## Background
Site transformers and distribution boxes feed hand tools and lamps at 110 V. Electricians fit plugs to the flexible cables of these tools on site, with a screwdriver. We need a straight, rewirable industrial pin-and-sleeve plug to IEC 60309-2: 16 A, 100 to 130 V AC, two poles and earth, 4 h position, yellow.

## Goals
- 200,000 a year, at a factory cost of no more than €3.00.
- At most 160 g without cable, and 150 mm long with the cable entry open.
- At most 45 mm across the middle, where the fingers close round it, apart from the catch for the socket's lid.
- Takes flexible cable of 8 to 15 mm with cores of 1 to 4 mm². Terminals stand 0.8 N m, and their screws cannot fall out.
- The cable entry closes by hand with at most 4 N m, in no more than six turns if it is screwed. It holds the cable against 80 N without loading the terminals.
- Opening the housing needs a tool; closing it does not.

## Constraints
- Socket: shroud 42.9 to 43.5 mm outside, at least 37.9 inside, 37 deep; key 6 wide and 3.5 high at the bottom of the mouth.
- Pins: two of 5 mm and an earth of 7, 36 to 37 long, 120° apart on a 17.5 mm circle, with earth 60° from the key.
- Lid hook: it drops behind a face 80 ±1 mm from the mouth, opposite the key, that reaches 30 to 31 mm from the axis. It pulls with 80 N.
- Between poles: at least 5.5 mm clearance and 6.3 mm creepage.
- Any pin stands 100 N either way; the housing stands a 150 N pull and a 4 N m twist.
- IP44 when mated, IK08, -25 to +40 °C, glow wire 850 °C.

# The design

Positions are measured along the axis from the back of the front flange, positive towards the mouth.

## What the brief fixes
The socket fixes the shroud, key, pins and lid catch. Three load paths remain:
- Cable pull, 80 N, must reach the housing without passing through the terminals.
- Pin forces, 100 N either way, must end on solid faces.
- Twist, 4 N m, comes mainly from the hand on the cable entry.

## Design decisions

**1. A plastic housing in two halves.** The front body carries the contacts; a yellow grip slides on from behind. Both are flame-retardant PA6. The plug weighs 141 g, of which the brass pins are about 55 g and the plastic just over 80 g. The grip and the cable nut make up about half of that plastic. In aluminium, about 2.4 times as heavy, they would add some 40 × 1.4 = 56 g and break the 160 g limit. They would also need earthing.

**2. Close by a twist, open with a screwdriver.** Housing screws would add parts and assembly time. A threaded joint would not stop reliably with the lid catch opposite the key. I use a 35° bayonet with three lugs, each 11 mm wide. Two lie under ledges; the third allows only one starting position.
- A 150 N pull acts on two faces of about 9 × 1.65 mm: 150 / 29.7 = 5 MPa.
- At the stops, 4 N m at 20.4 mm is 196 N. Over three faces of 1.7 × 2.3 mm that is 17 MPa, against a yield of about 60 MPa.

The grip locks clockwise, seen from behind, so tightening the cable nut pushes it onto its stops. Loosening it loads the latch.

**3. The latch is part of the front body.** A separate spring would cost a part and a handling step, and the €3.00 target decides against it. The leaf is 19.7 mm long, 2.5 thick and 5 wide. It clears its catch after about 1.65 mm and meets the recess floor after 2.2 mm. Strain there is 3 × 2.5 × 2.2 / (2 × 19.7²) = 2.1%. A 4.5 × 2 mm slot admits a screwdriver, with the leaf more than 3 mm below the surface.

**4. Seal the joint radially.** A face gasket would lose squeeze through the bayonet's 0.1 mm end play. A 36 × 2 O-ring instead sits in a 1.55 mm radial space: (2 - 1.55) / 2 = 22% squeeze. It lies behind the lugs, the latch slot and the moulding window, so those openings do not bypass it.

**5. Turn the terminal screws along the pin circle.** Screws facing straight outwards would put their hoods 8.75 + 12 = 20.75 mm from the axis. With a 2.1 mm grip wall, that makes 45.7 mm across, over the 45 mm limit. Facing them along the circle keeps the grip at 40.6 mm.

**6. One brass piece for each contact and terminal.** A separate terminal would add a joint to the current path and an assembly step. Each pin has an 8.8 mm barrel with a 3.6 mm core bore. The live pins have one M3.5 screw and the earth pin has two. The live pin carries 16 / 19.6 = 0.8 A/mm².

The screw thread is 2.6 mm long. At 0.8 N m the screw pulls with about 800 / (0.2 × 3.5) = 1,140 N, or roughly 40 MPa in shear over π × 3.5 × 2.6 mm².

**7. Shut the barrels in.** A press fit alone should not carry mating forces. Withdrawal pulls each shoulder onto the back of a 3 mm floor; insertion pushes the barrel onto a terminal cover. At 100 N the earth shoulder, with the smallest face, sees 100 / 5.2 = 19 MPa.

One central 2.9 × 9.5 tapping screw holds the cover. A push on the upper live pin tries to tip it, and loads the screw with about 100 × 18.9 / 10.15 = 186 N. The cover also keeps the terminal screws captive: their 6 mm heads cannot pass a 4.7 mm gap, but a 4 mm blade can.

**8. Clamp the sheath with six jaws and a nut.** A saddle clamp would need two more screws and would still leave the cable to be sealed. A collet centres the cable, and the nut's funnel closes it. Its jaws point rearwards, so a cable pull draws them further into the funnel. The force then passes through nut and grip, not through the terminals.

The funnel slopes 30° to the axis. The length limit would allow about 13°, but closing the jaws would then take about 24 mm, or twelve turns at a 2 mm pitch. At 30°, the full 10 mm travel takes five turns.

At a friction of 0.2, I estimate 300 N of thrust from 2.7 N m. That gives each heel 50 × 1.14 = 57 N inward. Holding 80 N at a sheath friction of 0.5 needs 80 / (6 × 0.5) = 27 N a jaw.

**9. Keep nut thrust out of the cable seal.** The collet's ring stands on a rigid floor in the grip. The seal is a cap inside that ring, with its bead squeezed radially by 24%. Two tear-out rings give bores of 7, 9.2 and 11.8 mm for the cable range.

## Making 200,000 a year
- **Front body:** injection moulded PA6, with about 0.5° draft in the shroud's bore. Side splits form the shroud's outside, key, lugs, latch and O-ring groove. The groove must be free of flash.
- **Grip:** injection moulded yellow PA6. Splits form the outside, loop and thread; one slide forms both ledges through a window underneath.
- **Gland nut:** injection moulded yellow PA6 with an unscrewing core. The ribs stop the nut turning with it.
- **Terminal cover:** injection moulded PA6, straight pull.
- **Collet:** injection moulded acetal, jaws open.
- **Cable seal:** compression-moulded chloroprene, parted away from the bead.
- **Pins:** turned free-cutting brass, cross drilled, tapped and nickel plated.
- **Bought:** four M3.5 × 6 terminal screws, one 2.9 × 9.5 tapping screw, one 36 × 2 O-ring.

## From loose contacts to a closed plug
1. Start the terminal screws in the pins.
2. Drop the pins into the cover; its channels align the screw heads.
3. Press this group into the front body and drive the cover screw.
4. Grease the O-ring and fit it.
5. Put seal and collet into the grip, then start the nut.
6. Push the grip on and twist until the latch clicks.

## Check against the brief
- **Cost:** not costed; parts, moulds and assembly must be priced against the €3.00 before release. The integral latch, one-piece contacts and single cover screw serve it.
- **Mass and length:** met; 141 g and 132.5 mm with the nut backed off.
- **Width across the middle:** met; 40.6 mm. The nut behind it measures 46 mm over its ribs.
- **Shroud:** met on nominal sizes. The outside measures 43.2 mm all along, 0.3 mm inside both limits; dry and moist samples must be checked against these. Side splits form it, so it needs no draft; a taper from 43.5 mm would end at 42.86 at the mouth, 0.04 under the limit. The 37.9 mm bore and 37 mm depth have nothing to spare, so both must be drawn larger by their moulding tolerances before release. A 0.5 mm corner radius standing on the floor would narrow the bore there, so it is sunk 0.5 mm into the floor. That leaves 2 mm of plastic over the latch's recess.
- **Key and pins:** met on nominal sizes; the key is 6 mm wide and stands 3.5 mm above the shroud, the live pins are 5 mm thick and 36 mm long and the earth pin 7 and 37. They stand 120° apart on a 17.5 mm circle, earth 60° from the key. Both lengths lie on their limits, so the drawings must allow the live pins only longer and the earth pin only shorter.
- **Lid catch:** position met, 80.5 mm from the mouth and about 30.6 from the axis. The 80 N load is to be tested; I estimate 31 MPa.
- **Cable range:** to be tested. The jaws open to 15.2 mm, only 0.2 over the largest cable, and close to about 5.
- **Core range:** to be tested. Driven in by 3.2 mm, the screw's tip is 0.4 mm from the far wall, leaving an estimated 0.84 mm²; that is a thin margin on a 1 mm² core.
- **Terminal torque:** to be tested; about 40 MPa in the thread.
- **Captive screws:** met.
- **Gland turns:** met; five.
- **Gland torque and 80 N cable hold:** to be tested on real sheaths.
- **Tool to open, none to close:** met by the recessed latch.
- **Clearance:** met; 6.35 mm.
- **Creepage:** to be tested. Nominal sizes give 6.35 mm, and moulding tolerances can use up the 0.05 to spare. Their sum is still to be worked out; if it does, the joint between front body and terminal cover needs a step round the barrels.
- **Pin load:** to be tested. I calculate 19 MPa at the worst shoulder, and 186 / (π × 2.9 × 5.2) = 4 MPa in the plastic thread of the cover screw.
- **Housing pull:** met by calculation; 5 MPa on the ledges' faces. The lower ledge bridges the 11 mm moulding window with a section 4.2 × 3.2 mm, and bends at 75 × 11 / (8 × 7.2) = 14 MPa.
- **Housing twist:** 17 MPa on the stops when tightening. In reverse, the moist latch is estimated to buckle at 5.7 N m; to be tested.
- **IP44, temperature and glow wire:** to be tested. Acetal burns on once lit, so the collet is likely to fail at 850 °C. It needs a flame-retardant plastic, unless the buyer exempts it because it holds no live part.
- **IK08:** missed by calculation at the loop; the rest of the plug is to be tested.
- **Yellow:** met by grip and nut.

The loop is the weak spot. A 50 N side knock, 10.2 mm above the tube, puts about 510 / 8.2 = 62 MPa in its two rounded legs, which is yield. An IK08 blow of 5 J would need 5 / 50 = 0.1 m of give at that force. The loop must therefore become much wider before release, by an amount still to be worked out and proved with blows on its side; the grip gets heavier, with 160 - 141 = 19 g to spare. The model does not yet have the wider loop.

design.py (build123d, millimetres) builds the pieces and their assembly, and ends with product, the parts list, where each made piece names the folder of its shop programs. Its other words: bodies: what moves as one, the first standing still; joins: how the copies of a body hold; joints: a tree, each at 0 in the pose drawn; after: joints that move first; holds_by: the pair that keeps a setting, or hand, or load; stops: copies that meet at the end of a range; followers: pushed along until they touch; order: each copy with the way it comes from, and how far; show: about six seconds of the product at work; stands: false if it is held, hung or bolted down; comes_out: pulls right out; limbs: a latch, tab or flap that bends as part of its piece; carries: the load of its use; yearly: how many are made in a year; spec: the ratings, loads, sizes and flows of such a product; turn: leaves its place by turning; tools: tool points with their payload.

FILE: design.py
"""Rewirable industrial plug, IEC 60309-2: 16 A, 100 to 130 V, 2P+E, 4 h, IP44.

In each piece z is the plug's axis and points to the mouth; y points to the loop.
"""
from math import cos, radians, sin, tan

from build123d import *


DRAFT = 0.6
LEAN = tan(radians(DRAFT))

# Mating face: IEC 60309-2, 16 A, 2P+E, earth at 4 h and leading
SHROUD_R, SHROUD_BORE_R, SHROUD_DEPTH = 43.2 / 2, 37.9 / 2, 37
KEY_W, KEY_H, KEY_L = 6, 3.5, 9
PIN_CIRCLE_R, EARTH_ANGLE = 17.5 / 2, 210
LIVE_D, LIVE_L, EARTH_D, EARTH_L = 5, 36, 7, 37

# Front body, from the back of its flange
FLANGE_R, FLANGE_T = 24.5, 2.5
FLOOR_Z, MOUTH_Z = FLANGE_T, FLANGE_T + SHROUD_DEPTH
KEY_TAIL_W, KEY_TAIL_L = 3.5, 11.5
LUG_W, LUG_REACH = 6.5, 28
FLOOR_T, SOCKET_R, SEAT_L, PRESS = 3, 5.9, 4.5, 0.08
HUB_R, POST_R, POST_H, PILOT_D = 4, 2.9, 1.5, 2.3
SPIGOT_R, SPIGOT_BORE_R, SPIGOT_L = 20.1, 16.7, 12

# Bayonet: a short twist takes two lugs under their ledges; the third lets the grip go on one way only
BAYONETS, BAYONET_W, BAYONET_Z, BAYONET_T, TWIST = (90, 270, 180), 11, -3.4, 3, 35
BELL_BORE_R, LEDGE_R, BAR_W, BAYONET_END_Z, PLAY = 22.2, 20.3, 2.2, -7, 0.1

# Latch: a leaf in the spigot's side, under a screwdriver slot in the bell
LATCH_ROOT_X, LATCH_ROOT_Y, LATCH_X, LATCH_TIP_Y, LATCH_T, LATCH_W = 17.9, -9, 18.9, 10.7, 2.5, 5
LATCH_TRAVEL, LATCH_PLAY, LATCH_HOOK, CATCH_W = 2.2, 0.6, 0.3, 3
SLOT_Y, SLOT_L, SLOT_W = 8, 4.5, 2
LATCH_Z = BAYONET_END_Z / 2

# The O-ring seals radially, squeezed 22% in a groove of the spigot
RING_BORE, RING_CORD, RING_Z, GROOVE_R, GROOVE_W, RING_SEAT_R = 36, 2, -9.5, 18.25, 2.7, 19.8

# Pins, from the shroud's floor
LIVE_TIP_R, EARTH_TIP_R = 1.9, 2
PIN_ROOT_R, PIN_EDGE = 0.5, 0.2
BARREL_D, CORE_BORE_D, CORE_BORE_Z, BARREL_END = 8.8, 3.6, -13.5, 3.5
LIVE_SCREWS, EARTH_SCREWS = [-18], [-18, -24.5]
TERMINAL_SCREWS = EARTH_SCREWS, LIVE_SCREWS, LIVE_SCREWS
SCREW_D, SCREW_L, SCREW_PITCH, HEAD_D, HEAD_H = 3.5, 6, 0.6, 6, 2.4
SCREW_TRAVEL, SCREW_BACK = 3.2, 0.2  # in and out from where the bore is just clear

# Terminal cover, from the spigot's end
HOOD_R, HOOD_WALL, HOOD_END_T, CHANNEL_W, DRIVER_W, LIP_T, CORE_ENTRY_D = 4.65, 1.2, 2, 6.6, 4.7, 1.5, 5
WEB_T, COVER_SCREW_D, COVER_SCREW_L = 3.5, 2.9, 9.5
LIP_X = CORE_BORE_D / 2 + SCREW_L + HEAD_H + SCREW_BACK + PLAY
HOOD_DEPTHS = [BARREL_END - screws[-1] - FLOOR_Z - SPIGOT_L + PLAY for screws in TERMINAL_SCREWS]

# Grip, from its rim
BELL_Z, TUBE_Z, TUBE_R, STEP_Z, NECK_R = -4.5, -15, 20.3, -58, 18.2
LOOP_Z, LOOP_FOOT_Z, LOOP_TOP, LOOP_W, LOOP_BAR = -41, -29, 30.8, 3.5, 2.1
STAMP_Z, STAMP_R = -64, 3
TUBE_BORE_R, NECK_BORE_R, NECK_END_Z = 18.2, 15.8, -79.8
GLAND_R, GLAND_PITCH, GLAND_THREAD_L = 19.5, 2, 8.5
CUP_Z, CUP_BORE_R, CUP_WALL, CUP_FLOOR_T, COLLAR_R, COLLAR_H, PASSAGE_R = -47, 14.65, 1.7, 2, 11, 3.2, 9.2
DOG_W, DOG_H = 2, 1.5

# Gland nut, from its mouth
NUT_Z, NUT_L, NUT_MOUTH_R, NUT_R, NUT_CONE_L = -69.5, 23.5, 21, 22.1, 20
RIBS, RIB_H, RIB_L, RIB_TWIST, RIB_SPAN, RIB_PHASE = 12, 0.9, 18.5, 25, 27, 3
LEAD_INS, LEAD_IN_SPAN, LEAD_IN_ANGLE = 3, 55, 90
NUT_WALL, ENTRY_R, ENTRY_L, RAMP, FUNNEL_R, FUNNEL_MOUTH_R = 3.2, 7.8, 1.4, 30, 15.5, 14.2
POCKETS, POCKET_R, POCKET_W, POCKET_DEPTH = 8, 13.4, 3.4, 5.5
NUT_TRAVEL = NECK_END_Z - (NUT_Z - NUT_L + NUT_WALL)

# Collet and cable seal, from the floor of the grip's cup; for cables of 8 to 15
COLLET_R, COLLET_BORE_R, COLLET_L = 14.5, 12.6, 7
JAWS, JAW_R, JAW_T, JAW_ROOT_W, JAW_TIP_W, JAW_END_Z = 6, 11.7, 2, 9, 5.2, -36.5
BITE_R, BITE_W, HEEL_R, HEEL_Z = 7.6, 2.1, 13.4, -34.8
JAW_FACE = [(JAW_R, -5), (HEEL_R - JAW_T, HEEL_Z + 3), (BITE_R, HEEL_Z + 1.2)]
SEAL_T, SKIRT_BORE_R, SKIRT_T, SKIRT_Z, BEAD_T = 1.5, 10.7, 1.3, -0.4, 2.1  # as moulded: the collar stretches it, the collet squeezes it
SEAL_BORES, TEAR_W, TEAR_T = (7, 9.2, 11.8), 0.7, 0.4  # tear-out rings, for cables from 8, 10 and 13

# Earth, then line and neutral; x is the way each terminal's screw heads face
TERMINALS = [place * Rot(Z=-90) for place in PolarLocations(PIN_CIRCLE_R, 3, EARTH_ANGLE)]
OUTWARD = Align.MIN, Align.CENTER


def polar(r, angle):
    return r * cos(radians(angle)), r * sin(radians(angle))


def outline(*corners, plane=Plane.XZ):
    """A sketch through corners (r, z), or (r, z, radius) where one is rounded."""
    with BuildSketch(plane) as sketch:
        with BuildLine():
            Polyline([c[:2] for c in corners], close=True)
        make_face()
        for r, z, radius in (c for c in corners if len(c) == 3):
            fillet(sketch.vertices().sort_by_distance((r, z, 0))[0], radius)
    return sketch.sketch


def make_front_body():
    back, land_r = FLOOR_Z - FLOOR_T, RING_SEAT_R - 0.15
    groove_front, groove_back = RING_Z + GROOVE_W / 2, RING_Z - GROOVE_W / 2
    with BuildPart() as body:
        revolve(outline(
            (0, FLOOR_Z), (SHROUD_BORE_R - 1.5, FLOOR_Z), (SHROUD_BORE_R - 1, FLOOR_Z - 0.5),  # the corner's radius is sunk into the floor
            (SHROUD_BORE_R, FLOOR_Z - 0.5, 0.5), (SHROUD_BORE_R + 0.33, MOUTH_Z, 0.3),
            (SHROUD_R, MOUTH_Z, 0.5), (SHROUD_R, FLANGE_T, 0.3), (FLANGE_R - 0.1, FLANGE_T, 0.7),
            (FLANGE_R, 0), (SPIGOT_R, 0), (SPIGOT_R, BAYONET_END_Z + 0.6), (land_r, BAYONET_END_Z + 0.1),
            (land_r, groove_front), (GROOVE_R, groove_front, 0.3), (GROOVE_R, groove_back, 0.3), (land_r, groove_back),
            (land_r, -SPIGOT_L, 0.5), (SPIGOT_BORE_R, -SPIGOT_L), (SPIGOT_BORE_R - 0.15, back, 0.8), (0, back)))
        # Key, with a narrower tail
        for width, length in ((KEY_W, KEY_L), (KEY_TAIL_W, KEY_TAIL_L)):
            with BuildSketch(Plane.XY.offset(MOUTH_Z)), Locations((0, -SHROUD_R - KEY_H)):
                RectangleRounded(width, 2 * KEY_H + 2, 0.42 * width, align=(Align.CENTER, Align.MIN))
                Rectangle(width, KEY_H + 1.5, align=(Align.CENTER, Align.MIN), mode=Mode.INTERSECT)
            extrude(amount=-length)
        # The key is cored from below
        with BuildSketch(Plane.XZ.offset(SHROUD_R)), Locations((0, MOUTH_Z - KEY_L / 2 - 0.5)):
            SlotOverall(KEY_L - 2.5, 1.8, rotation=90)
        extrude(amount=KEY_H + 1, taper=-1, mode=Mode.SUBTRACT)
        # Lug under the flange
        with BuildSketch(), Locations((0, -LUG_REACH)):
            RectangleRounded(LUG_W, LUG_REACH - SHROUD_R, 1.3, align=(Align.CENTER, Align.MIN))
        lug = extrude(amount=FLANGE_T, mode=Mode.PRIVATE)
        add(lug.fillet(0.5, lug.edges().group_by(Axis.Z)[-1]))
        # Bayonet lugs, each with a lead-in
        with BuildPart():
            side, low = BAYONET_W / 2, BAYONET_Z - BAYONET_T
            section = outline((-side, low), (side, low), (side, BAYONET_Z), (2 - side, BAYONET_Z), (-side, BAYONET_Z - 0.7),
                              plane=Plane.YZ.offset(GROOVE_R))
            for angle in BAYONETS:
                extrude(Rot(Z=angle) * section, FLANGE_R - GROOVE_R, dir=polar(1, angle))
            Cylinder(BELL_BORE_R - 0.25, 2 * SPIGOT_L, mode=Mode.INTERSECT)
        # Latch in a closed recess, whose floor stops it when it is pressed
        root_x, stop_x = LATCH_ROOT_X - LATCH_T, LATCH_X - LATCH_T - LATCH_TRAVEL
        with BuildSketch(Plane.XY.offset(back)):
            Circle(SPIGOT_BORE_R + 0.5)
            split(bisect_by=Plane.YZ.offset(stop_x - 1.6))
        extrude(amount=BAYONET_END_Z - 1, taper=DRAFT)
        with Locations((root_x, 0, BAYONET_END_Z)):
            Box(2 * LATCH_T, LATCH_TIP_Y + 1, -BAYONET_END_Z, align=Align.MIN)
        recess = outline((FLANGE_R, LATCH_ROOT_Y - 1), (LATCH_ROOT_X, LATCH_ROOT_Y - 1), (LATCH_ROOT_X, LATCH_ROOT_Y), (LATCH_X, LATCH_TIP_Y),
                         (LATCH_X - LATCH_T, LATCH_TIP_Y - LATCH_HOOK), (root_x, LATCH_ROOT_Y, 0.45), (root_x - 1, LATCH_ROOT_Y, 0.45),
                         (stop_x, LATCH_TIP_Y), (stop_x - 0.5, FLANGE_R), (FLANGE_R, FLANGE_R), plane=Plane.XY)
        extrude(recess, BAYONET_END_Z, dir=(0, 0, 1), mode=Mode.SUBTRACT)
        with BuildSketch(Plane.YZ.offset(root_x - 0.5)), Locations(Pos(LATCH_ROOT_Y, LATCH_Z) * Rot(Z=-90)):
            Rectangle(-BAYONET_END_Z, FLANGE_R, align=(Align.CENTER, Align.MIN))
            Trapezoid(LATCH_W, FLANGE_R, 90 - DRAFT, align=(Align.CENTER, Align.MIN), mode=Mode.SUBTRACT)
        extrude(amount=2 * LATCH_T, mode=Mode.SUBTRACT)
        # Sockets for the pins' barrels, round a boss for the cover's screw
        with BuildSketch(Plane.XY.offset(back)):
            Circle(HUB_R)
            with Locations(*TERMINALS):
                Circle(SOCKET_R)
        extrude(amount=-SPIGOT_L - back, taper=DRAFT)
        with Locations(Plane((0, 0, -SPIGOT_L - POST_H), z_dir=(0, 0, -1))):
            Cylinder(POST_R, POST_H, align=(Align.CENTER, Align.CENTER, Align.MAX))
            Cone(PILOT_D / 2 - 0.08, PILOT_D / 2 + 0.05, SPIGOT_L + POST_H + back, align=(Align.CENTER, Align.CENTER, Align.MAX), mode=Mode.SUBTRACT)
        seat_r, mouth_r = (BARREL_D - PRESS) / 2, BARREL_D / 2 + PLAY
        for place, d in zip(TERMINALS, (EARTH_D, LIVE_D, LIVE_D)):
            r = d / 2 + PLAY
            bore = outline((0, FLOOR_Z), (r - 0.03, FLOOR_Z), (r, back + 0.25), (r + 0.25, back), (seat_r, back), (seat_r, back - SEAT_L),
                           (mouth_r - 0.06, back - SEAT_L - 0.5), (mouth_r, -SPIGOT_L), (0, -SPIGOT_L))
            revolve(place * bore, Axis.Z.located(place), mode=Mode.SUBTRACT)
    return body.part


def hood_room():
    """Room for a barrel, its screws' heads and, between two lips, the screwdriver."""
    with BuildSketch() as room:
        Circle(HOOD_R)
        Rectangle(LIP_X, CHANNEL_W, align=OUTWARD)
        Rectangle(SPIGOT_R, DRIVER_W, align=OUTWARD)
    return room.sketch


def make_terminal_cover():  # its hoods shut the pins in, turn them true by their screws, and keep these captive
    with BuildPart() as cover:
        for r, thickness in ((PIN_CIRCLE_R, HOOD_END_T), (HUB_R + 0.5, WEB_T)):
            with BuildSketch():
                Circle(r)
            extrude(amount=-thickness, taper=DRAFT)
        for place, depth in zip(TERMINALS, HOOD_DEPTHS):
            with BuildSketch(place) as hood:
                Circle(HOOD_R + HOOD_WALL)
                Rectangle(LIP_X + LIP_T, CHANNEL_W + 2 * HOOD_WALL, align=OUTWARD)
                fillet(hood.vertices().group_by(Axis.X)[-1], 1.8)
            extrude(amount=-depth - HOOD_END_T, taper=DRAFT)
            extrude(place * hood_room(), -depth, taper=DRAFT, mode=Mode.SUBTRACT)
            with Locations(place * Pos(Z=-depth - HOOD_END_T) * Rot(X=180)):
                CounterSinkHole(CORE_ENTRY_D / 2, CORE_ENTRY_D / 2 + 0.7, HOOD_END_T + 1)
        CounterBoreHole(COVER_SCREW_D / 2 + 0.15, POST_R + PLAY, POST_H, WEB_T)
    return cover.part


def dog(play=0):
    """One of the teeth on the cup's floor that keep the collet from turning."""
    side = DOG_W / 2 + play
    section = outline((-side - 0.1, 0), (side + 0.1, 0), (side, -DOG_H - play, 0.5), (-side, -DOG_H - play, 0.5),
                      plane=Plane.YZ.offset(COLLET_BORE_R - 2 * play))
    return extrude(section, CUP_BORE_R - COLLET_BORE_R + 0.5, dir=(1, 0, 0), mode=Mode.PRIVATE)


def under_ledges():  # room for the two locked lugs: one slide forms both, through a window in the bell's underside
    with BuildPart(mode=Mode.PRIVATE) as room:
        with BuildSketch(Plane.XY.offset(BAYONET_END_Z)):
            Circle(BELL_BORE_R)
            Rectangle(BAYONET_W, 2 * FLANGE_R, mode=Mode.INTERSECT)
            Rectangle(BAYONET_W, 2 * FLANGE_R, align=(Align.CENTER, Align.MAX))
        extrude(amount=BAYONET_Z + PLAY - BAYONET_END_Z)
    return room.part


def make_grip():
    thread_z, cored_z, cup_r, cup_end = NECK_END_Z + GLAND_THREAD_L, STEP_Z + 2.5, CUP_BORE_R + CUP_WALL, CUP_Z + CUP_FLOOR_T
    with BuildPart() as bayonet:  # ledges, a stop for each lug at both ends of the twist, and the latch's catch
        Box(BAYONET_W, 2 * FLANGE_R, SPIGOT_L)
        for angle in BAYONETS:
            with Locations(Rot(Z=angle) * Pos(Y=-BAYONET_W / 2 - BAR_W), Rot(Z=angle + TWIST) * Pos(Y=BAYONET_W / 2 + PLAY)):
                Box(FLANGE_R, BAR_W, SPIGOT_L, align=(Align.MIN, Align.MIN, Align.MAX))
        y = LATCH_TIP_Y + LATCH_PLAY
        extrude(outline((LATCH_X - LATCH_T, y - LATCH_HOOK), (LATCH_X + LATCH_T, y + LATCH_HOOK), (LATCH_X, y + CATCH_W + 1),
                        (LATCH_X - 2 * LATCH_T, y + CATCH_W - 1), plane=Plane.XY), SPIGOT_L, dir=(0, 0, -1))
        revolve(outline((LEDGE_R + 0.5, -PLAY), (BELL_BORE_R + 1, -PLAY), (BELL_BORE_R + 1, BAYONET_END_Z),
                        (LEDGE_R, BAYONET_END_Z), (LEDGE_R + 0.06, -1)), mode=Mode.INTERSECT)
    with BuildPart() as grip:
        with BuildSketch(Plane.XZ) as wall:
            with BuildLine():
                TangentArc((FLANGE_R, BELL_Z), (TUBE_R, TUBE_Z), tangent=(0, -1))
                neck = Polyline((TUBE_R, TUBE_Z), (TUBE_R, STEP_Z), (NECK_R, STEP_Z), (NECK_R, thread_z + 1),
                                (GLAND_R, thread_z), (GLAND_R, NECK_END_Z + 1), (NECK_R, NECK_END_Z))
                # Cup for the collet, collar for the cable seal, and the O-ring's seat with its lead-in
                Polyline(neck @ 1, (NECK_BORE_R + 0.5, NECK_END_Z), (NECK_BORE_R, NECK_END_Z + 0.8), (NECK_BORE_R - 0.2, STEP_Z),
                         (CUP_BORE_R + 0.1, cored_z), (CUP_BORE_R, CUP_Z), (COLLAR_R, CUP_Z), (COLLAR_R, CUP_Z - COLLAR_H),
                         (PASSAGE_R, CUP_Z - COLLAR_H), (PASSAGE_R + 0.1, cup_end), (cup_r - 0.1, cup_end), (cup_r, cored_z),
                         (TUBE_BORE_R + (cored_z - TUBE_Z) * LEAN, cored_z), (TUBE_BORE_R, TUBE_Z + 0.5), (RING_SEAT_R - 0.03, -SPIGOT_L - 0.2),
                         (RING_SEAT_R + 0.02, BAYONET_END_Z - 1), (LEDGE_R, BAYONET_END_Z), (BELL_BORE_R - 0.07, BAYONET_END_Z),
                         (BELL_BORE_R, -PLAY), (FLANGE_R, -PLAY), (FLANGE_R, BELL_Z))
            make_face()
            for r, z, radius in ((TUBE_R, TUBE_Z, 2), (TUBE_R, STEP_Z, 1.2), (NECK_R, STEP_Z, 0.6), (COLLAR_R, CUP_Z - COLLAR_H, 0.3),
                                 (PASSAGE_R, cup_end, 1), (cup_r, cup_end, 1.5), (TUBE_BORE_R, cored_z, 0.5), (cup_r, cored_z, 0.5)):
                fillet(wall.vertices().sort_by_distance((r, z, 0))[0], radius)
        revolve()
        add(bayonet.part)
        add(under_ledges(), mode=Mode.SUBTRACT)
        with Locations((0, 0, CUP_Z)), PolarLocations(0, JAWS):
            add(dog())
        # Slot for a 4 mm blade, too short for a fingernail; the latch lies 3 deep under it
        with BuildSketch(Plane.YZ.offset(LATCH_X)), Locations((SLOT_Y, LATCH_Z)):
            RectangleRounded(SLOT_L, SLOT_W, 0.5)
        extrude(amount=FLANGE_R - LATCH_X, mode=Mode.SUBTRACT)
        # Loop for the hook of the socket's lid
        foot = TUBE_R - 0.5
        with BuildSketch(Plane.YZ) as loop:
            for bar, radius, mode in ((0, 1, Mode.ADD), (LOOP_BAR, 0.5, Mode.SUBTRACT)):
                peak, toe = (LOOP_TOP - bar, LOOP_Z + bar), (foot, LOOP_FOOT_Z - bar)
                with BuildLine():
                    Polyline(peak, (foot, LOOP_Z + bar), toe)
                    RadiusArc(toe, peak, 15 - bar)
                make_face(mode=mode)
                fillet(loop.vertices().sort_by_distance((*peak, 0))[0], radius)
        arch = extrude(amount=LOOP_W / 2, both=True, mode=Mode.PRIVATE)
        add(arch.fillet(0.4, arch.edges().filter_by(Axis.X, reverse=True)))
        # Round outline of the mould's date stamp
        with BuildPart(mode=Mode.SUBTRACT):
            with BuildSketch(Plane.YZ), Locations((0, STAMP_Z)):
                Circle(STAMP_R)
                Circle(STAMP_R - 0.5, mode=Mode.SUBTRACT)
            extrude(amount=-TUBE_R)
            Cylinder(NECK_R - 0.2, -2 * NECK_END_Z, mode=Mode.SUBTRACT)
    return grip.part


def make_gland_nut():
    shoulder, throat = NUT_WALL - NUT_L, ENTRY_L - NUT_L
    rim = throat + (FUNNEL_MOUTH_R - ENTRY_R) / tan(radians(RAMP))
    with BuildPart() as rib:  # a saw tooth that winds forward and fades into the cone
        for t in (0, 0.25, 0.5, 0.75, 1):
            r = NUT_R - (NUT_R - NUT_MOUTH_R) * t * RIB_L / NUT_CONE_L
            crest, sunk, angle = r + RIB_H - (RIB_H + 0.05) * t, r - 0.2, RIB_TWIST * t
            with BuildSketch(Plane.XY.offset(RIB_L * t - NUT_CONE_L)):
                with BuildLine():
                    back = ThreePointArc(polar(crest, angle), polar((crest + sunk) / 2, angle + RIB_SPAN / 2), polar(sunk, angle + RIB_SPAN))
                    Polyline(back @ 1, polar(r - 0.6, angle - 2), back @ 0)
                make_face()
        loft()
    with BuildPart() as nut:
        # The funnel inside closes the jaws, and enters the grip's neck as it goes
        revolve(outline(
            (GLAND_R, 0), (NUT_MOUTH_R, 0, 0.4), (NUT_R, -NUT_CONE_L), (NUT_R - 0.2, -NUT_L, 3),
            (ENTRY_R, -NUT_L, 1), (ENTRY_R, throat), (FUNNEL_MOUTH_R, rim), (FUNNEL_R - 0.15, rim, 0.4),
            (FUNNEL_R, shoulder, 0.5), (GLAND_R, shoulder, 1)))
        # Pockets between ribs core the funnel from behind
        pocket = outline((POCKET_R - POCKET_W, -NUT_L), (POCKET_R, -NUT_L), (POCKET_R - 0.1, POCKET_DEPTH - NUT_L),
                         (POCKET_R - 1.1, POCKET_DEPTH - NUT_L), (POCKET_R - POCKET_W + 0.1, throat))
        for place in PolarLocations(0, POCKETS):
            revolve(place * pocket, revolution_arc=360 / POCKETS - 8, mode=Mode.SUBTRACT)
        with PolarLocations(0, RIBS, RIB_PHASE):
            add(rib.part)
        # Lead-in steps in the mouth
        step = outline((GLAND_R - 1, 0), (GLAND_R + 0.5, 0), (GLAND_R + 0.4, -GLAND_PITCH), (GLAND_R - 1, -GLAND_PITCH))
        for place in PolarLocations(0, LEAD_INS, LEAD_IN_ANGLE):
            revolve(place * step, revolution_arc=LEAD_IN_SPAN, mode=Mode.SUBTRACT)
    return nut.part


def make_collet():  # its jaws point to the cable's entry, so that a pull draws them tighter into the nut
    root_z, crown_x = JAW_FACE[0][1], HEEL_R - ENTRY_R
    with BuildPart() as jaw:
        profile = outline(*JAW_FACE, (BITE_R + 0.9, JAW_END_Z), (HEEL_R, JAW_END_Z), (JAW_R + JAW_T, -COLLET_L - 1, 3),
                          (COLLET_R + 0.2, -COLLET_L + 0.2), (COLLET_R + 0.2, root_z))
        extrude(profile, JAW_ROOT_W, both=True)
        plan = outline((-JAW_ROOT_W / 2, root_z), (JAW_ROOT_W / 2, root_z), (JAW_TIP_W / 2, JAW_END_Z), (-JAW_TIP_W / 2, JAW_END_Z), plane=Plane.YZ)
        extrude(plan, COLLET_R, both=True, mode=Mode.INTERSECT)
        # The tooth's flanks are relieved, so that the jaws close side by side
        for side in (1, -1):
            flank = outline((BITE_R, side * BITE_W / 2), (JAW_R, side * (BITE_W / 2 + (JAW_R - BITE_R) * tan(radians(180 / JAWS)))),
                            (BITE_R, side * JAW_ROOT_W), (0, side * BITE_W / 2), plane=Plane.XY.offset(JAW_END_Z))
            extrude(flank, COLLET_L, both=True, mode=Mode.SUBTRACT)
        # The heel is crowned to the funnel's smallest radius
        crown = outline((HEEL_R + 1, HEEL_Z + 8), (HEEL_R - 0.02, HEEL_Z, 2), (HEEL_R - 2, JAW_END_Z - 1), (GLAND_R, JAW_END_Z - 1))
        revolve(crown, Axis((crown_x, 0, 0), (0, 0, 1)), mode=Mode.SUBTRACT)
    with BuildPart() as collet:
        revolve(outline((COLLET_BORE_R + 0.4, 0), (COLLET_R + 1, 0), (COLLET_R + 1, -COLLET_L),
                        (COLLET_BORE_R - 0.04, -COLLET_L), (COLLET_BORE_R + 0.02, -0.8)))
        with PolarLocations(0, JAWS):
            add(jaw.part)
            add(dog(0.15), mode=Mode.SUBTRACT)
        revolve(outline((0, 0), (COLLET_R, 0), (COLLET_R + JAW_END_Z * LEAN, JAW_END_Z), (0, JAW_END_Z)), mode=Mode.INTERSECT)
    return collet.part


def make_cable_seal():  # a cap on the grip's collar; the nut's thrust passes it by
    back, skirt_r, bead_r = -COLLAR_H - SEAL_T, SKIRT_BORE_R + SKIRT_T, SKIRT_BORE_R + BEAD_T
    bore_r, *tears = (d / 2 for d in SEAL_BORES)
    with BuildPart() as seal:
        revolve(outline(
            (bore_r, -COLLAR_H), (SKIRT_BORE_R, -COLLAR_H), (SKIRT_BORE_R, SKIRT_Z), (skirt_r, SKIRT_Z), (skirt_r, -1.4), (bead_r, -2.1),
            (bead_r, -2.8), (skirt_r, back + 0.7), (skirt_r - 0.3, back), (bore_r + 0.15, back), (bore_r, back + 0.6)))
        for r in tears:
            revolve(outline((r, -COLLAR_H - TEAR_T), (r - TEAR_W / 2, -COLLAR_H - TEAR_T), (r - TEAR_W + 0.2, back), (r + 0.2, back)), mode=Mode.SUBTRACT)
    return seal.part


def pin(d, length, tip_r, screws):
    """Contact pin with a pillar terminal for 1 to 4 mm2; its barrel is shut in between floor and cover."""
    end, bore_r, barrel_r = screws[-1] - BARREL_END, CORE_BORE_D / 2, BARREL_D / 2
    with BuildPart() as part:
        revolve(outline(
            (0, length), (d / 2, length, tip_r), (d / 2, -FLOOR_T, PIN_ROOT_R), (barrel_r - PIN_EDGE, -FLOOR_T),
            (barrel_r, -FLOOR_T - PIN_EDGE), (barrel_r, end + PIN_EDGE), (barrel_r - PIN_EDGE, end),
            (bore_r + 0.5, end), (bore_r, end + 0.5), (bore_r, CORE_BORE_Z), (0, CORE_BORE_Z + 0.3 * CORE_BORE_D)))
        with BuildSketch(Plane.YZ), Locations(*[(0, z) for z in screws]):
            Circle(SCREW_D / 2)
        extrude(amount=BARREL_D, mode=Mode.SUBTRACT)
    return part.part


def make_live_pin():
    return pin(LIVE_D, LIVE_L, LIVE_TIP_R, LIVE_SCREWS)


def make_earth_pin():
    return pin(EARTH_D, EARTH_L, EARTH_TIP_R, EARTH_SCREWS)


def make_terminal_screw():  # ISO 1207 head
    with BuildPart() as screw:
        revolve(outline((0, HEAD_H), (HEAD_D / 2, HEAD_H, 0.3), (HEAD_D / 2, 0), (SCREW_D / 2, 0),
                        (SCREW_D / 2, -SCREW_L, 1.2), (0, -SCREW_L)))
        with Locations((0, 0, HEAD_H)):
            Box(HEAD_D + 1, 1, 2.2, mode=Mode.SUBTRACT)
    return screw.part


def make_cover_screw():
    r = COVER_SCREW_D / 2
    with BuildPart() as screw:
        revolve(outline((0, 2.4), (2.75, 2.4, 1), (2.75, 0), (r, 0), (r, 2.3 - COVER_SCREW_L), (0.3, -COVER_SCREW_L), (0, -COVER_SCREW_L)))
        for angle in (0, 90):
            with BuildSketch(Plane.XY.offset(2.4)):
                Rectangle(3, 0.8, rotation=angle)
            extrude(amount=-1.6, taper=8, mode=Mode.SUBTRACT)
    return screw.part


def make_o_ring():
    with BuildPart() as ring:
        Torus((RING_BORE + RING_CORD) / 2, RING_CORD / 2)
    return ring.part


PLUG = Location(Plane((0, 0, LUG_REACH), x_dir=(0, 1, 0), z_dir=(1, 0, 0)))
PIN_PLACES = [PLUG * place * Pos(Z=FLOOR_Z) for place in TERMINALS]
SCREW_PLACES = [place * Pos(CORE_BORE_D / 2 + SCREW_L, 0, z) * Rot(Y=90) for place, screws in zip(PIN_PLACES, TERMINAL_SCREWS) for z in screws]

if __name__ == "__main__":
    live_pin, terminal_screw = make_live_pin(), make_terminal_screw()
    assembly = Compound(children=[
        PLUG * make_front_body(),  # Front body-1
        PLUG * make_grip(),  # Grip-1
        PLUG * Pos(Z=NUT_Z) * make_gland_nut(),  # Gland nut-1
        PLUG * Pos(Z=CUP_Z) * make_collet(),  # Collet-1
        PLUG * Pos(Z=CUP_Z) * make_cable_seal(),  # Cable seal-1
        PLUG * Pos(Z=RING_Z) * make_o_ring(),  # O-ring-1
        PLUG * Pos(Z=-SPIGOT_L) * make_terminal_cover(),  # Terminal cover-1
        PLUG * Pos(Z=-SPIGOT_L - WEB_T) * Rot(X=180) * make_cover_screw(),  # Cover screw-1
        PIN_PLACES[0] * make_earth_pin(),  # Earth pin-1
        *[place * live_pin for place in PIN_PLACES[1:]],  # Live pin
        *[place * terminal_screw for place in SCREW_PLACES],  # Terminal screw
    ])


def thread(male, r, pitch, start, end):
    return {"male": male, "d": 2 * r, "pitch": pitch, "from": [0, 0, start], "to": [0, 0, end]}


def root(at, way):
    """The place and axis of a joint, from the plug's own frame."""
    axis = Axis(at, way).located(PLUG)
    return {"at": axis.position, "axis": axis.direction}


def jaw_box(angle):
    """The room that one jaw takes beyond the collet's ring."""
    widths = (BITE_R, BITE_W), (JAW_R, JAW_ROOT_W), (COLLET_R, JAW_ROOT_W)
    xs, ys, _ = zip(*(Vector(r, side * w / 2).rotate(Axis.Z, angle) for r, w in widths for side in (1, -1)))
    return [[min(xs) - PLAY, min(ys) - PLAY, JAW_END_Z - PLAY], [max(xs) + PLAY, max(ys) + PLAY, -COLLET_L - PLAY]]


ON_AXIS = root((0, 0, 0), (0, 0, 1))
SCREW_WAYS = {n: Plane(place).z_dir for n, place in enumerate(SCREW_PLACES, 1)}
PINS = ["Earth pin-1", "Live pin-1", "Live pin-2"]
NUT_TURN, NUT_OFF = 360 * NUT_TRAVEL / GLAND_PITCH, -6 * 360
SCREW_TURN, SCREW_OUT = 360 * SCREW_TRAVEL / SCREW_PITCH, -360 * SCREW_BACK / SCREW_PITCH
GRIP_OFF, LATCH_PRESS, JAW_SWING = 32, 6, 11

product = {
    "name": "CEE industrial cable plug, 16 A, 110 V, 2P+E, IP44",
    "yearly": 200000,
    "pieces": {
        "Front body": {"folder": "front_body", "material": "PA6 V0", "finish": "#d5d7db plastic"},
        "Terminal cover": {"folder": "terminal_cover", "material": "PA6 V0", "finish": "#d5d7db plastic"},
        "Grip": {"folder": "grip", "material": "PA6 V0", "finish": "#f2c83c plastic",
                 "threads": [thread(True, GLAND_R, GLAND_PITCH, NECK_END_Z + GLAND_THREAD_L, NECK_END_Z)]},
        "Gland nut": {"folder": "gland_nut", "material": "PA6 V0", "finish": "#f2c83c plastic",
                      "threads": [thread(False, GLAND_R, GLAND_PITCH, 0, NUT_WALL - NUT_L)]},
        "Collet": {"folder": "collet", "material": "acetal (POM)", "finish": "white plastic"},
        "Cable seal": {"folder": "cable_seal", "material": "rubber CR", "finish": "black rubber"},
        "Live pin": {"folder": "live_pin", "material": "brass C360", "finish": "nickel"},
        "Earth pin": {"folder": "earth_pin", "material": "brass C360", "finish": "nickel"},
        "Terminal screw": {"bought": "terminal screw M3.5x6, slotted cheese head, rounded end", "material": "steel",
                           "finish": "zinc steel", "grams": 0.9, "threads": [thread(True, SCREW_D / 2, SCREW_PITCH, 0, -SCREW_L)]},
        "Cover screw": {"bought": f"TAPPING {COVER_SCREW_D}x{COVER_SCREW_L}"},
        "O-ring": {"bought": f"ORING {RING_BORE}x{RING_CORD}"},
    },
    "bodies": {"front": ["Front body-1", "Terminal cover-1", "Cover screw-1", "O-ring-1", *PINS],
               "grip": ["Grip-1", "Collet-1", "Cable seal-1"], "nut": ["Gland nut-1"],
               **{f"screw {n}": [f"Terminal screw-{n}"] for n in SCREW_WAYS}},
    "joins": [*[[copy, "Front body-1", "press"] for copy in PINS],
              ["Cable seal-1", "Grip-1", "press"], ["Collet-1", "Cable seal-1", "press"]],
    "joints": [
        {"name": "twist", "type": "turn-slide", "on": "front", "moves": "grip", **root((0, 0, 0), (0, 0, -1)),
         "range": {"turn": [0, TWIST], "slide": [0, GRIP_OFF]}, "comes_out": True,
         "after": {"latch": LATCH_PRESS, "twist.turn": TWIST}, "holds_by": ["Front body-1", "Grip-1"]},
        {"name": "gland", "type": "screw", "on": "grip", "moves": "nut", **ON_AXIS, "pitch": GLAND_PITCH,
         "range": [NUT_OFF, NUT_TURN], "comes_out": True},
        *[{"name": f"terminal {n}", "type": "screw", "on": "front", "moves": f"screw {n}", "at": place.position,
           "axis": -SCREW_WAYS[n], "pitch": SCREW_PITCH, "range": [SCREW_OUT, SCREW_TURN],
           "after": {"latch": LATCH_PRESS, "twist.turn": TWIST, "twist.slide": GRIP_OFF}} for n, place in enumerate(SCREW_PLACES, 1)],
    ],
    "limbs": [
        {"name": "latch", "of": "Front body-1", "range": [0, LATCH_PRESS], **root((LATCH_ROOT_X - LATCH_T / 2, LATCH_ROOT_Y, LATCH_Z), (0, 0, 1)),
         "box": [[LATCH_ROOT_X - LATCH_T - 0.3, LATCH_ROOT_Y + 0.5, BAYONET_END_Z + 0.5], [LATCH_X + 0.5, LATCH_TIP_Y + 0.5, -0.5]]},
        *[{"name": f"jaw {n}", "of": "Collet-1", "range": [0, JAW_SWING + 0.5],
           **root((*polar(JAW_R + JAW_T / 2, angle), CUP_Z - COLLET_L), (*polar(1, angle + 90), 0)), "box": jaw_box(angle)}
          for n, angle in enumerate(range(0, 360, 360 // JAWS), 1)],
    ],
    "followers": [{"joint": f"jaw {n + 1}", "between": [f"jaw {n + 1}", "Gland nut-1"], "toward": -1} for n in range(JAWS)],
    "stops": [*[{"joint": "twist.turn", "at": end, "between": ["Grip-1", "Front body-1"]} for end in (0, TWIST)],
              {"joint": "gland", "at": NUT_TURN, "between": ["Gland nut-1", "Grip-1"]},
              *[{"joint": f"terminal {n}", "at": SCREW_OUT, "between": [f"Terminal screw-{n}", "Terminal cover-1"]} for n in SCREW_WAYS]],
    "order": [
        {"put": ["Front body-1"]},
        *[{"group": copy, "steps": [{"put": [copy]}, {"put": [f"Terminal screw-{n}" for n in screws], "from": SCREW_WAYS[screws[0]], "travel": 10}]}
          for copy, screws in zip(PINS, ([1, 2], [3], [4]))],
        {"group": "contacts", "steps": [{"put": ["Terminal cover-1"]}, *[{"put": [f"@{copy}"], "from": [1, 0, 0], "travel": 20} for copy in PINS]]},
        {"put": ["@contacts"], "from": [-1, 0, 0], "travel": 60},
        {"put": ["Cover screw-1"], "from": [-1, 0, 0], "travel": 30},
        {"put": ["O-ring-1"], "from": [-1, 0, 0], "travel": 25},
        {"group": "back", "steps": [
            {"put": ["Grip-1"]},
            {"put": ["Cable seal-1"], "from": [-1, 0, 0], "travel": 40},
            {"put": ["Collet-1"], "from": [-1, 0, 0], "travel": 40},
            {"put": ["Gland nut-1"], "from": [-1, 0, 0], "travel": 25}]},
        {"put": ["@back"], "from": [-1, 0, 0], "travel": 35, "turn": {**ON_AXIS, "angle": -TWIST}},
    ],
    "show": [
        {"move": {"latch": LATCH_PRESS}, "seconds": 0.3},
        {"move": {"twist.turn": TWIST}, "seconds": 0.6},
        {"move": {"twist.slide": GRIP_OFF}, "seconds": 0.8},
        {"move": {f"terminal {n}": SCREW_TURN for n in SCREW_WAYS}, "seconds": 1.1},
        {"move": {"twist.slide": 0}, "seconds": 0.8},
        {"move": {"twist.turn": 0}, "seconds": 0.6},
        {"move": {"latch": 0}, "seconds": 0.2},
        {"move": {"gland": NUT_TURN}, "seconds": 1.8},
    ],
    "stands": False,
    "carries": [{"on": ["Collet-1"], "newtons": 80, "way": [-1, 0, 0]}],
    "spec": {"mates": [["Front body-1", "CEE 16 3 plug"]],
             "swap": {"pull": [-1, 0, 0], "grip": "Grip-1", "release": "lift the socket's lid off the loop", "live": True, "tools": False},
             "volts": 110, "amps": 16, "hz": 50, "watts_lost": 0.5, "grams": 141, "size": [132.5, 49, 58.5],
             "ka": 10, "ip": "IP44",  # behind the circuit's fuse; when wired and plugged in
             "work": [{"drive": "gland", "by": "hand", "out": "jaw 1", "travel": JAW_SWING, "newtons": 2400}],  # N mm, from 300 N of thrust
             "loads": [{"joint": "gland", "newton_metres": 4}, {"joint": "twist.turn", "newton_metres": 4},
                       {"joint": "terminal 1", "newton_metres": 0.8},
                       *[{"on": "Live pin-1", "newtons": 100, "way": [way, 0, 0]} for way in (1, -1)]]},
}
